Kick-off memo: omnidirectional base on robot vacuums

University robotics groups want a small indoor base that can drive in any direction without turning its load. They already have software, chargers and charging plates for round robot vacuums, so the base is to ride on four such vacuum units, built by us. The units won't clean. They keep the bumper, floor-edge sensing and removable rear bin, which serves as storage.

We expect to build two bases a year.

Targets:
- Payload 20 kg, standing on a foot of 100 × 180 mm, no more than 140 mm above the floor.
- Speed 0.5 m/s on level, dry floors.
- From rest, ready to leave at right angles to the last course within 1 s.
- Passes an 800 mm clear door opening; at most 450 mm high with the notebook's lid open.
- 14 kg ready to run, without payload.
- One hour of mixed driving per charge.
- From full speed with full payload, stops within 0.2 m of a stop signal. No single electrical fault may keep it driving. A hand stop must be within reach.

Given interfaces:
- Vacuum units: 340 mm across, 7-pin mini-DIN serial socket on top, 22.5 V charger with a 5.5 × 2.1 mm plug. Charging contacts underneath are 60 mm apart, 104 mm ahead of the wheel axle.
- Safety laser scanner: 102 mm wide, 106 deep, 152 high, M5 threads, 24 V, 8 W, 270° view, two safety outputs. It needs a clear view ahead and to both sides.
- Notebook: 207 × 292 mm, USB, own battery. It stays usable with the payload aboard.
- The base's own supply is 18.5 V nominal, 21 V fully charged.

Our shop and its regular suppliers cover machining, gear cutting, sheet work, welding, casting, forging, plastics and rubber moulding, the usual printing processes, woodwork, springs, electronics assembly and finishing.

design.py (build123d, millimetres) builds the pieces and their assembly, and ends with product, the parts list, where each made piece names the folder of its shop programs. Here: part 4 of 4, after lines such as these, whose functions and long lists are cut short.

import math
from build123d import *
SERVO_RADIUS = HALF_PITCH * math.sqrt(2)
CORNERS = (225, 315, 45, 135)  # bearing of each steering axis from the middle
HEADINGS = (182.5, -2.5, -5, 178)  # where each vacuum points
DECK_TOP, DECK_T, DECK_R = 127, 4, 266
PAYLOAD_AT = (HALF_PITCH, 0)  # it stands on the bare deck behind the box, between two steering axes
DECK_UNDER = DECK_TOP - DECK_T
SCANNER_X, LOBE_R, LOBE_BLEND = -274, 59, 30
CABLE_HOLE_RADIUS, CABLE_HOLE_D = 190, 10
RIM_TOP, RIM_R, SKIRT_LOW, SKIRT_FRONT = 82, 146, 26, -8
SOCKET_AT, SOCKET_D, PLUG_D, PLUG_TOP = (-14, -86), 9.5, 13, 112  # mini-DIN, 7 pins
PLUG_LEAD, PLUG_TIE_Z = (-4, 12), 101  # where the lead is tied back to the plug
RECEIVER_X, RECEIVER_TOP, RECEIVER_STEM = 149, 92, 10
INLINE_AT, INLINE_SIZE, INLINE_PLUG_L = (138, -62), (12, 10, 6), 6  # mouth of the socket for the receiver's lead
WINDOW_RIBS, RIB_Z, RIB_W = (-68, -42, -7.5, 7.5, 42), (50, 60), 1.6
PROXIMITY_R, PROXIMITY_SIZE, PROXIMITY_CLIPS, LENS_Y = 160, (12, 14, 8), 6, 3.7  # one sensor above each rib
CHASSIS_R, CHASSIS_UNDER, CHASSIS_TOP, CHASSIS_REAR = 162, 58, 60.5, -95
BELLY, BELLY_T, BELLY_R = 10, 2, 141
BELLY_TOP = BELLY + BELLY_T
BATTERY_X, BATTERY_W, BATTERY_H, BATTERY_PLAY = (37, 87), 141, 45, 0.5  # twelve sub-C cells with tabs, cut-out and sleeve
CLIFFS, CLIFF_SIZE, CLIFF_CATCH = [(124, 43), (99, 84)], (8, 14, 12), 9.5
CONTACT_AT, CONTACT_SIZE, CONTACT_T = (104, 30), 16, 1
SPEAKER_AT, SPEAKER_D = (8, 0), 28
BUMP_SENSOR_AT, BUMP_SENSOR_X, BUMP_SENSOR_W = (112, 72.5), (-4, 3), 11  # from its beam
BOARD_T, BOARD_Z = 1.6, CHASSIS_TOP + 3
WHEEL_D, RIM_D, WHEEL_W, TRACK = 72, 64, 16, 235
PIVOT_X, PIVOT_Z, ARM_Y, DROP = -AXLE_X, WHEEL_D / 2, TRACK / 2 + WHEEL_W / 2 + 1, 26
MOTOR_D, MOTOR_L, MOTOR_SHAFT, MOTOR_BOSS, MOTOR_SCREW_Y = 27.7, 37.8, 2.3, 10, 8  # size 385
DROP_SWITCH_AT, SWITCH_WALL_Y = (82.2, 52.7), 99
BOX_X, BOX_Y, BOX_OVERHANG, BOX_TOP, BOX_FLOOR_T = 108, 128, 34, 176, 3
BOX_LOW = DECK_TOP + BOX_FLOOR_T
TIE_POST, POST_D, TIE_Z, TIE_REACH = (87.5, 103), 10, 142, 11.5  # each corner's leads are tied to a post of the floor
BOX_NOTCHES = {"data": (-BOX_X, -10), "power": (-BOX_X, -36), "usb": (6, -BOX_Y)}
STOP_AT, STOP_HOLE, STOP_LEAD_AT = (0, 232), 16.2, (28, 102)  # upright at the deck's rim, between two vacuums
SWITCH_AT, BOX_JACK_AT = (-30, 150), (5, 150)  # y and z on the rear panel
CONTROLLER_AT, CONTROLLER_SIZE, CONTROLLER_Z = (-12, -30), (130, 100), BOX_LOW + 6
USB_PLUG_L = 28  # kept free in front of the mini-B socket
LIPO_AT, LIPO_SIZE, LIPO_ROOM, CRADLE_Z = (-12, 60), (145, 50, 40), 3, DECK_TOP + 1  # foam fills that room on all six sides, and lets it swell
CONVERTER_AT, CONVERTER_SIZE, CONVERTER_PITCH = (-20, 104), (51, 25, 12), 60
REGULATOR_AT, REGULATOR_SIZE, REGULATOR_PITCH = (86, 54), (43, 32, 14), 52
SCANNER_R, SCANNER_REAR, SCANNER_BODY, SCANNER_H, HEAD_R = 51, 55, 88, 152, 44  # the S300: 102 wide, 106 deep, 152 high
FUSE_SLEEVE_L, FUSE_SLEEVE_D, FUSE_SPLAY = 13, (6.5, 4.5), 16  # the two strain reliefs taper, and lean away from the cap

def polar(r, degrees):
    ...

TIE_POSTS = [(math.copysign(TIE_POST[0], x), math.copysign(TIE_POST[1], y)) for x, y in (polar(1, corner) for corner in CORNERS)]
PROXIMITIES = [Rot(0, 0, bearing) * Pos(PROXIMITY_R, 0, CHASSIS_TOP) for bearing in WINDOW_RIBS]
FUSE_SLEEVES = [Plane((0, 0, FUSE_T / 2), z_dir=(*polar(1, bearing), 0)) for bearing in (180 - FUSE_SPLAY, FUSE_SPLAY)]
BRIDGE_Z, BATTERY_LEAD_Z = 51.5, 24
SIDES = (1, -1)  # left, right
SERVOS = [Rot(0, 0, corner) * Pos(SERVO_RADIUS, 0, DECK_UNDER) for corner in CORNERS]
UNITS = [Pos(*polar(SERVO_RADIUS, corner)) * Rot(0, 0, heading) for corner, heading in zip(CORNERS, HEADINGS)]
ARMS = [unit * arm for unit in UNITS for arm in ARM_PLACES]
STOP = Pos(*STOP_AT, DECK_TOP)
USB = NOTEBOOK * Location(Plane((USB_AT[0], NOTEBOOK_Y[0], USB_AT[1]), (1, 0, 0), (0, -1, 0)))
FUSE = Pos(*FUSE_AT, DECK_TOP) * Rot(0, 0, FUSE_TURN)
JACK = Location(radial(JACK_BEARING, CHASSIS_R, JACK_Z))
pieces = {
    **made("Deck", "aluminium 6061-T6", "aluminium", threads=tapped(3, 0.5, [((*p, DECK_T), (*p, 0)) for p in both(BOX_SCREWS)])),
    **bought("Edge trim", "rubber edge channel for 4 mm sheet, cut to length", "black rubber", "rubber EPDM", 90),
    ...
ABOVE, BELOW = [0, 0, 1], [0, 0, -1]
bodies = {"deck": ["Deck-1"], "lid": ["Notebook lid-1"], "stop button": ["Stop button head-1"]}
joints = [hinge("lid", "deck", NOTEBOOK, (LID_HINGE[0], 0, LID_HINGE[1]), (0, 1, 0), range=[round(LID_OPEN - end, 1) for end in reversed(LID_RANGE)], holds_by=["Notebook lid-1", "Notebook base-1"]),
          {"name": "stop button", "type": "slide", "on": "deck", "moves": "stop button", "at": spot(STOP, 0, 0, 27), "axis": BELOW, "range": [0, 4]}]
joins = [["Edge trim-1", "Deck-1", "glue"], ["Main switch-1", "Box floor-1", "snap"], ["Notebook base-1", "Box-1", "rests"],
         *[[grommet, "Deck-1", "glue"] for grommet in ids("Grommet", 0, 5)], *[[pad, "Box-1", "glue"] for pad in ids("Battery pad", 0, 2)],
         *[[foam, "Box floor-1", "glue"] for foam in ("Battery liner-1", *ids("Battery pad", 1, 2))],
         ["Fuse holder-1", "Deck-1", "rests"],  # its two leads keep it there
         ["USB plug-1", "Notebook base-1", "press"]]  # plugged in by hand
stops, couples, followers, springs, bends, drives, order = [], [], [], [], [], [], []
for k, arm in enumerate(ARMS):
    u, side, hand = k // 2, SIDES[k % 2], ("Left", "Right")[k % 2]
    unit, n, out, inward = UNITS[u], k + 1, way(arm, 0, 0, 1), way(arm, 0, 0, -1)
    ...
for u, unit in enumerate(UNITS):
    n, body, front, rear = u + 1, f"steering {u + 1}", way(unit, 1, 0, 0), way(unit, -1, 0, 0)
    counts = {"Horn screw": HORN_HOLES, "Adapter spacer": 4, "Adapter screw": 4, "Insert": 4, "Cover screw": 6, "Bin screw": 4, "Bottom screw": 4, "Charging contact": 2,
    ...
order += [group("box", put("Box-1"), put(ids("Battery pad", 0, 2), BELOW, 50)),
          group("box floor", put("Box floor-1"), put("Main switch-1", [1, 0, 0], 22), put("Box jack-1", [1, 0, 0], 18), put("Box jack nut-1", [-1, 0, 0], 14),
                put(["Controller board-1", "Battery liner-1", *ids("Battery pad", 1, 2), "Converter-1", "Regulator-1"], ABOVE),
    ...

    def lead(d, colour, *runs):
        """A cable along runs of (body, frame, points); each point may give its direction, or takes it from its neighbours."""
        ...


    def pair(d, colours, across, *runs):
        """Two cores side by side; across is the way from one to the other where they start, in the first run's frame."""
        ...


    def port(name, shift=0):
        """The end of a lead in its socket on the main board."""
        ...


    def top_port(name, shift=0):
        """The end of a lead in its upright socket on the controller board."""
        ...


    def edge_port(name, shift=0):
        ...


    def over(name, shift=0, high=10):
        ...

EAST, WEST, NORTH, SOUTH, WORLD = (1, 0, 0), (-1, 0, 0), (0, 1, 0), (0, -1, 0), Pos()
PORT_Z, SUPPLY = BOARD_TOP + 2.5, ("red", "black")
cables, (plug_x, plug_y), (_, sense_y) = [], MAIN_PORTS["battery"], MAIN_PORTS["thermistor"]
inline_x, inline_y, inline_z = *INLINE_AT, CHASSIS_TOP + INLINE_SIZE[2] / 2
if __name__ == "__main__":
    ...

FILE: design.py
    for u, unit in enumerate(UNITS):
        n, body = u + 1, f"steering {u + 1}"
        cables += [
            *pair(2.2, SUPPLY, NORTH, (body, unit, [(BATTERY_X[0], plug_y, BATTERY_LEAD_Z, WEST), (35, plug_y, BATTERY_LEAD_Z, WEST), (plug_x, plug_y, 36, ABOVE), (plug_x, plug_y, BOARD_Z - 3, ABOVE)])),
            *pair(1, ("white", "white"), NORTH, (body, unit, [(BATTERY_X[0], sense_y, BATTERY_LEAD_Z, WEST), (33, sense_y, BATTERY_LEAD_Z, WEST), (plug_x, sense_y, 34, ABOVE), (plug_x, sense_y, BOARD_Z - 3, ABOVE)])),
            lead(1.5, "white", (f"bumper {n}", unit, [(RECEIVER_X, 0, RIM_TOP - 8, BELOW)]),  # its loop lets the bumper stand 70 ahead
                 (body, unit, [(143, 5, 66), (132, 16, 64), (121, 4, 64), (130, -18, 64), (143, -38, 64), (150, -54, 64), (inline_x + INLINE_PLUG_L, inline_y, inline_z, WEST)])),
            lead(1.5, "white", (body, unit, [(inline_x - INLINE_SIZE[0], inline_y, inline_z, WEST), (116, -54, 64), (111, -34, 63), (101, -19, 65), port("receiver")])),
            *pair(1.4, SUPPLY, EAST, (body, unit * JACK, [(0, 0, -13, BELOW)]), (body, unit, [(-63, -123, 45), (-66, -120, 59, ABOVE), (-64, -111, 67), (-48, -72, PORT_Z), (-33, -60, PORT_Z, EAST), port("jack")])),
            *pair(1.2, SUPPLY, NORTH, (body, unit, [(SPEAKER_AT[0] - 11, 0, 55.5, WEST), (-12, 0, 55.5, WEST), (-29, -17, 53), (-34, -24, 59, ABOVE), (-27, -24, PORT_Z, EAST), port("speaker")])),
            lead(1.5, "red", (body, unit, [(*CONTACT_AT, BELLY, ABOVE), (*CONTACT_AT, CHASSIS_TOP, ABOVE), (100, 23, 66.5), port("charge", 1)])),
            lead(1.5, "black", (body, unit, [*[(CONTACT_AT[0], -CONTACT_AT[1], z, ABOVE) for z in (BELLY, CHASSIS_TOP)], (104, -22, 66), (104, 6, 63), (96, 16, 66), port("charge", -1)]))]
        for k, (place, bearing) in enumerate(zip(PROXIMITIES, WINDOW_RIBS)):
            s, shift = math.copysign(1, bearing), 2 * k - 4
            way_in = [(74, -124, 65), (98, -104, 67)] * (abs(bearing) > 60) + [(110 + k, s * 78, 69), (111, s * 44, 69.5)] * (abs(bearing) > 30)
            cables += [lead(1.5, "blue", (body, unit * place, [(-PROXIMITY_SIZE[0], 0, PROXIMITY_SIZE[2] / 2, WEST)]), (body, unit, [*way_in, (104, 2.5 * shift + 2 * s, 69), port("proximity", shift)]))]
        for k, (s, hand) in enumerate(zip(SIDES, ("left", "right")), 2 * u):
            (inner_x, inner_y), (outer_x, outer_y), sensor_top = *CLIFFS, BELLY_TOP + CLIFF_SIZE[2]
            encoder_y = ARM_Y - MOTOR_L - 3.8
            cables += [
                *pair(2, ("red", "blue"), EAST, (f"arm {k + 1}", unit, [(PIVOT_X, s * encoder_y, PIVOT_Z + 12.9, ABOVE)]),
                      (body, unit, [(PIVOT_X, s * 84.5, 57.6, ABOVE), (PIVOT_X - 10, s * 83, PORT_Z + 0.5, WEST), port(f"wheel {hand}", -s)])),
                *pair(1.2, ("orange", "orange"), NORTH, (body, unit, [(DROP_SWITCH_AT[0], s * 96, DROP_SWITCH_AT[1] + 5, ABOVE), (76, s * 95, 65), (56, s * 90, 67), port(f"wheel {hand}", 5 * s)])),
                lead(1.5, "yellow", (body, unit, [(inner_x, s * inner_y, sensor_top, ABOVE), (inner_x, s * inner_y, 60, ABOVE), (117, s * 41, 66), (100, s * 32, PORT_Z), port(f"front {hand}", -4 * s)])),
                lead(1.5, "yellow", (body, unit, [(outer_x, s * outer_y, sensor_top, ABOVE), (outer_x, s * outer_y, 60, ABOVE), (104, s * 78, 66), (108, s * 52, 66), (99, s * 36, PORT_Z), port(f"front {hand}")])),
                lead(1.5, "orange", (body, unit, [(BUMP_SENSOR_AT[0] + BUMP_SENSOR_X[0], s * BUMP_SENSOR_AT[1], 54, WEST), (101.5, s * 71.5, 60, ABOVE), (102, s * 64, 66), (103, s * 48, 66), (94, s * 40, PORT_Z), port(f"front {hand}", 4 * s)]))]

    # From each corner of the box through the deck: two pairs to the servo, and the serial lead in a loop that takes the steering
    hole_x = CABLE_HOLE_RADIUS - SERVO_RADIUS
    for u, (servo, unit) in enumerate(zip(SERVOS, UNITS)):
        n, (sx, sy) = u + 1, (math.copysign(1, v) for v in polar(1, CORNERS[u]))
        for shift, colour, name in ((-2.6, "red", f"servo {n}"), (0, "green", f"servo {n}"), (2.6, "yellow", f"serial {n}")):
            hand = -sx * sy  # the side of the diagonal on which the lead passes the corner
            rise = [(hole_x, shift, -3, ABOVE), (hole_x, shift, DECK_T - 0.5, ABOVE), (hole_x - 8, shift, DECK_T + 6), (hole_x - 21, shift - 8 * hand, DECK_T + 1.4), (hole_x - 31, shift - 13 * hand, DECK_T + 1.4)]
            lane, px = TIE_POSTS[u][0] + sx * (TIE_REACH - 2.5 + 0.9 * shift), top_port(name, 1.5 * shift * (colour != "yellow"))
            inside = [(lane, TIE_POSTS[u][1], TIE_Z + dz, ABOVE) for dz in (-2, 2)]
            if sy < 0:
                inside += [(lane - 3 * sx, -92, 158 + shift), (lane - 20 * sx, -82, 161 + shift), (px[0] + 14 * sx, px[1] - 3, 160 + shift)]
            else:
                inside += [(lane - 3 * sx, 88, 164), (lane - 4 * sx, 62, 164), (lane - 7 * sx, 26, 162), (px[0] + 16 * sx, px[1] + 2, 160 + shift)]
            to_board = [("deck", servo, rise), ("deck", WORLD, [*inside, (*px[:2], px[2] + 8, BELOW), px])]
            if colour != "yellow":
                y = -1 if shift else 1
                cables += [lead(2, colour, ("deck", servo, [(-16, 13 * y, -14, (0, y, 0)), (-24, 27 * y, -14), (-46, 24 * y, -15), (hole_x + 1, 9 * y + shift, -12)]), *to_board)]
            else:
                (x, y), (dx, dy) = SOCKET_AT, PLUG_LEAD
                plug = [(x, y, PLUG_TOP, ABOVE), (x + dx / 2, y + dy / 2, PLUG_TOP + 6), (x + dx, y + dy, PLUG_TOP - 1, BELOW), (x + dx, y + dy, 98, BELOW), (x - 9, y + 21, 89), (x - 15, y + 34, 97)]
                slack = [(hole_x + 20, -54, -9), (hole_x - 14, -64, -14), (hole_x - 40, -32, -22), (hole_x - 13, shift - 4, -21)]
                cables += [lead(2, colour, (f"steering {n}", unit, plug), ("deck", servo, slack), *to_board)]

    scanner_rear, notch_z, power_y = SCANNER_X + SCANNER_REAR, DECK_TOP + 3, BOX_NOTCHES["power"][1]
    usb_x, usb_y, usb_z, _ = edge_port("usb")
    (regulator_x, regulator_y), regulator_top, switch_x = REGULATOR_AT, CONTROLLER_Z + REGULATOR_SIZE[2], BOX_X - 17
    feed_x, feed_y, feed_z, _ = top_port("switch")
    fuse_in, fuse_out = (FUSE * Location(sleeve) for sleeve in FUSE_SLEEVES)
    cables += [
        lead(5, "light grey", ("deck", WORLD, [(scanner_rear, 6, 147, EAST), (-188, 4, 141), (-152, -2, 131), (*BOX_NOTCHES["data"], notch_z, EAST), edge_port("data")])),
        lead(3, "red", ("deck", WORLD, [(scanner_rear, -4, 142, EAST)]), ("deck", fuse_in, [(0, 0, FUSE_SLEEVE_L, BELOW)])),
        lead(3, "red", ("deck", fuse_out, [(0, 0, FUSE_SLEEVE_L, ABOVE)]), ("deck", WORLD, [(-142, -39, 129), (-BOX_X, power_y - 1.5, notch_z, EAST), edge_port("scanner", -1.5)])),
        lead(2, "black", ("deck", WORLD, [(scanner_rear, 0, 141, EAST), (-200, -12, 131), (-186, -26, 128.5), (-142, -35.5, 128.5), (-BOX_X, power_y + 1.5, notch_z, EAST), edge_port("scanner", 1.5)])),
        *pair(1.5, SUPPLY, NORTH, ("deck", WORLD, [(BOX_X - 13, *BOX_JACK_AT, WEST), (72, 4, 151), (54, 3, 154), over("charge", high=6), top_port("charge")])),
        lead(3.5, "black", ("deck", USB, [(0, 0, 32, ABOVE)]), ("deck", WORLD, [(-17, -172, 177), (-8, -179, 153), (-10, -170, 132), (-2, -148, 129), (*BOX_NOTCHES["usb"], BOX_LOW + 2, NORTH),
                                                                               (usb_x, usb_y - USB_PLUG_L, usb_z, NORTH), edge_port("usb")])),
        *pair(3.2, SUPPLY, EAST, ("deck", WORLD, [(top_port("battery")[0], LIPO_AT[1] - LIPO_SIZE[1] / 2, 161, SOUTH), (top_port("battery")[0], 4, 161, SOUTH), over("battery", high=8), top_port("battery")])),
        lead(2.5, "red", ("deck", WORLD, [(feed_x, feed_y + 2.5, feed_z, ABOVE), (feed_x, feed_y + 2.5, 149, ABOVE), (58, -29, 159), (76, -33, 152), (switch_x, SWITCH_AT[0] - 3.5, SWITCH_AT[1], EAST)])),
        lead(2.5, "red", ("deck", WORLD, [(switch_x, SWITCH_AT[0] + 3.5, SWITCH_AT[1], WEST), (78, -18, 154), (76, 4, 159), (76, regulator_y - 26, 160, NORTH), (76, regulator_y - 16, regulator_top, BELOW)])),
        lead(2.5, "black", ("deck", WORLD, [(feed_x, feed_y - 2.5, feed_z, ABOVE), (feed_x, feed_y - 2.5, 152, ABOVE), (58, -26, 164), (78, -6, 163), (80, regulator_y - 26, 160, NORTH), (80, regulator_y - 16, regulator_top, BELOW)])),
        *pair(2.5, SUPPLY, EAST, ("deck", WORLD, [(regulator_x + 8, regulator_y - 16, regulator_top, ABOVE), (regulator_x + 8, regulator_y - 27, 160, SOUTH), (86, -10, 163), (74, -40, 163), (57, -46, 161), over("regulator", high=9), top_port("regulator")])),
        lead(3, "orange", ("deck", STOP, [(0, 0, -34, BELOW), (0, -11, -45, SOUTH), (0, -24, -32), (4, -44, -13)]),
             ("deck", WORLD, [(12, 150, 116), (25, 116, 109), *[(STOP_LEAD_AT[0] + 2, STOP_LEAD_AT[1], z, ABOVE) for z in (DECK_UNDER - 2, DECK_TOP - 0.5, BOX_LOW + 4)], (42, 100, 148), (64, 88, 152), (66, 40, 152), (64, -30, 147), (57, -56, 158), over("stop", high=7), top_port("stop")])),
        *pair(2.2, SUPPLY, NORTH, ("deck", WORLD, [(CONVERTER_AT[0] - 20, CONVERTER_AT[1], CONTROLLER_Z + CONVERTER_SIZE[2], ABOVE), (-50, 94, 160), (-66, 90, 161, WEST), (-84, 89.5, 158), (-91, 78, 154), (-91, 30, 152), (-52, -4, 155), over("converter", high=4), top_port("converter")]))]

    def steer(*angles):
        """Each vacuum turns on the spot, to an angle from straight ahead: its wheels run against each other, as the servo follows."""
        angles = [angle + 180 * round(heading / 180) - heading for angle, heading in zip(angles, HEADINGS)]
        return {"move": {**{f"steering {u + 1}": angle for u, angle in enumerate(angles)},
                         **{f"wheel {k + 1}": round(-SIDES[k % 2] * angles[k // 2] * TRACK / WHEEL_D) for k in range(len(ARMS))}}, "seconds": 1.1}

    product = {
        "name": "QuadDrive omnidirectional robot base", "yearly": 2,
        "pieces": pieces, "bodies": bodies, "joins": joins, "joints": joints, "stops": stops, "couples": couples, "followers": followers,
        "springs": springs, "bends": bends, "drives": drives, "cables": cables, "order": order,
        # It drives in any direction to which its vacuums are steered; only the way ahead is listed
        "rolls": {"along": [-1, 0, 0], "wheels": [*[[f"wheel {n}", f"Tyre-{n}"] for n in range(1, 9)], *[[f"roller {n}", f"Caster roller-{n}"] for n in range(1, 5)]]},
        "tools": [{"on": "Deck-1", "at": [*PAYLOAD_AT, DECK_TOP], "payload_kg": 20}],
        "carries": [{"on": ["Deck-1"], "newtons": 196}],
        "show": [{**steer(0, 0, 0, 0), "seconds": 0.3}, {"move": {"roll": 400}, "seconds": 1.2}, steer(90, 90, 90, 90), steer(-45, 45, -45, 45), steer(-90, -90, -90, -90), steer(0, 0, 0, 0), {"move": {"roll": 0}, "seconds": 1.2}],
        "spec": {"grams": 14000, "volts": 18.5}}
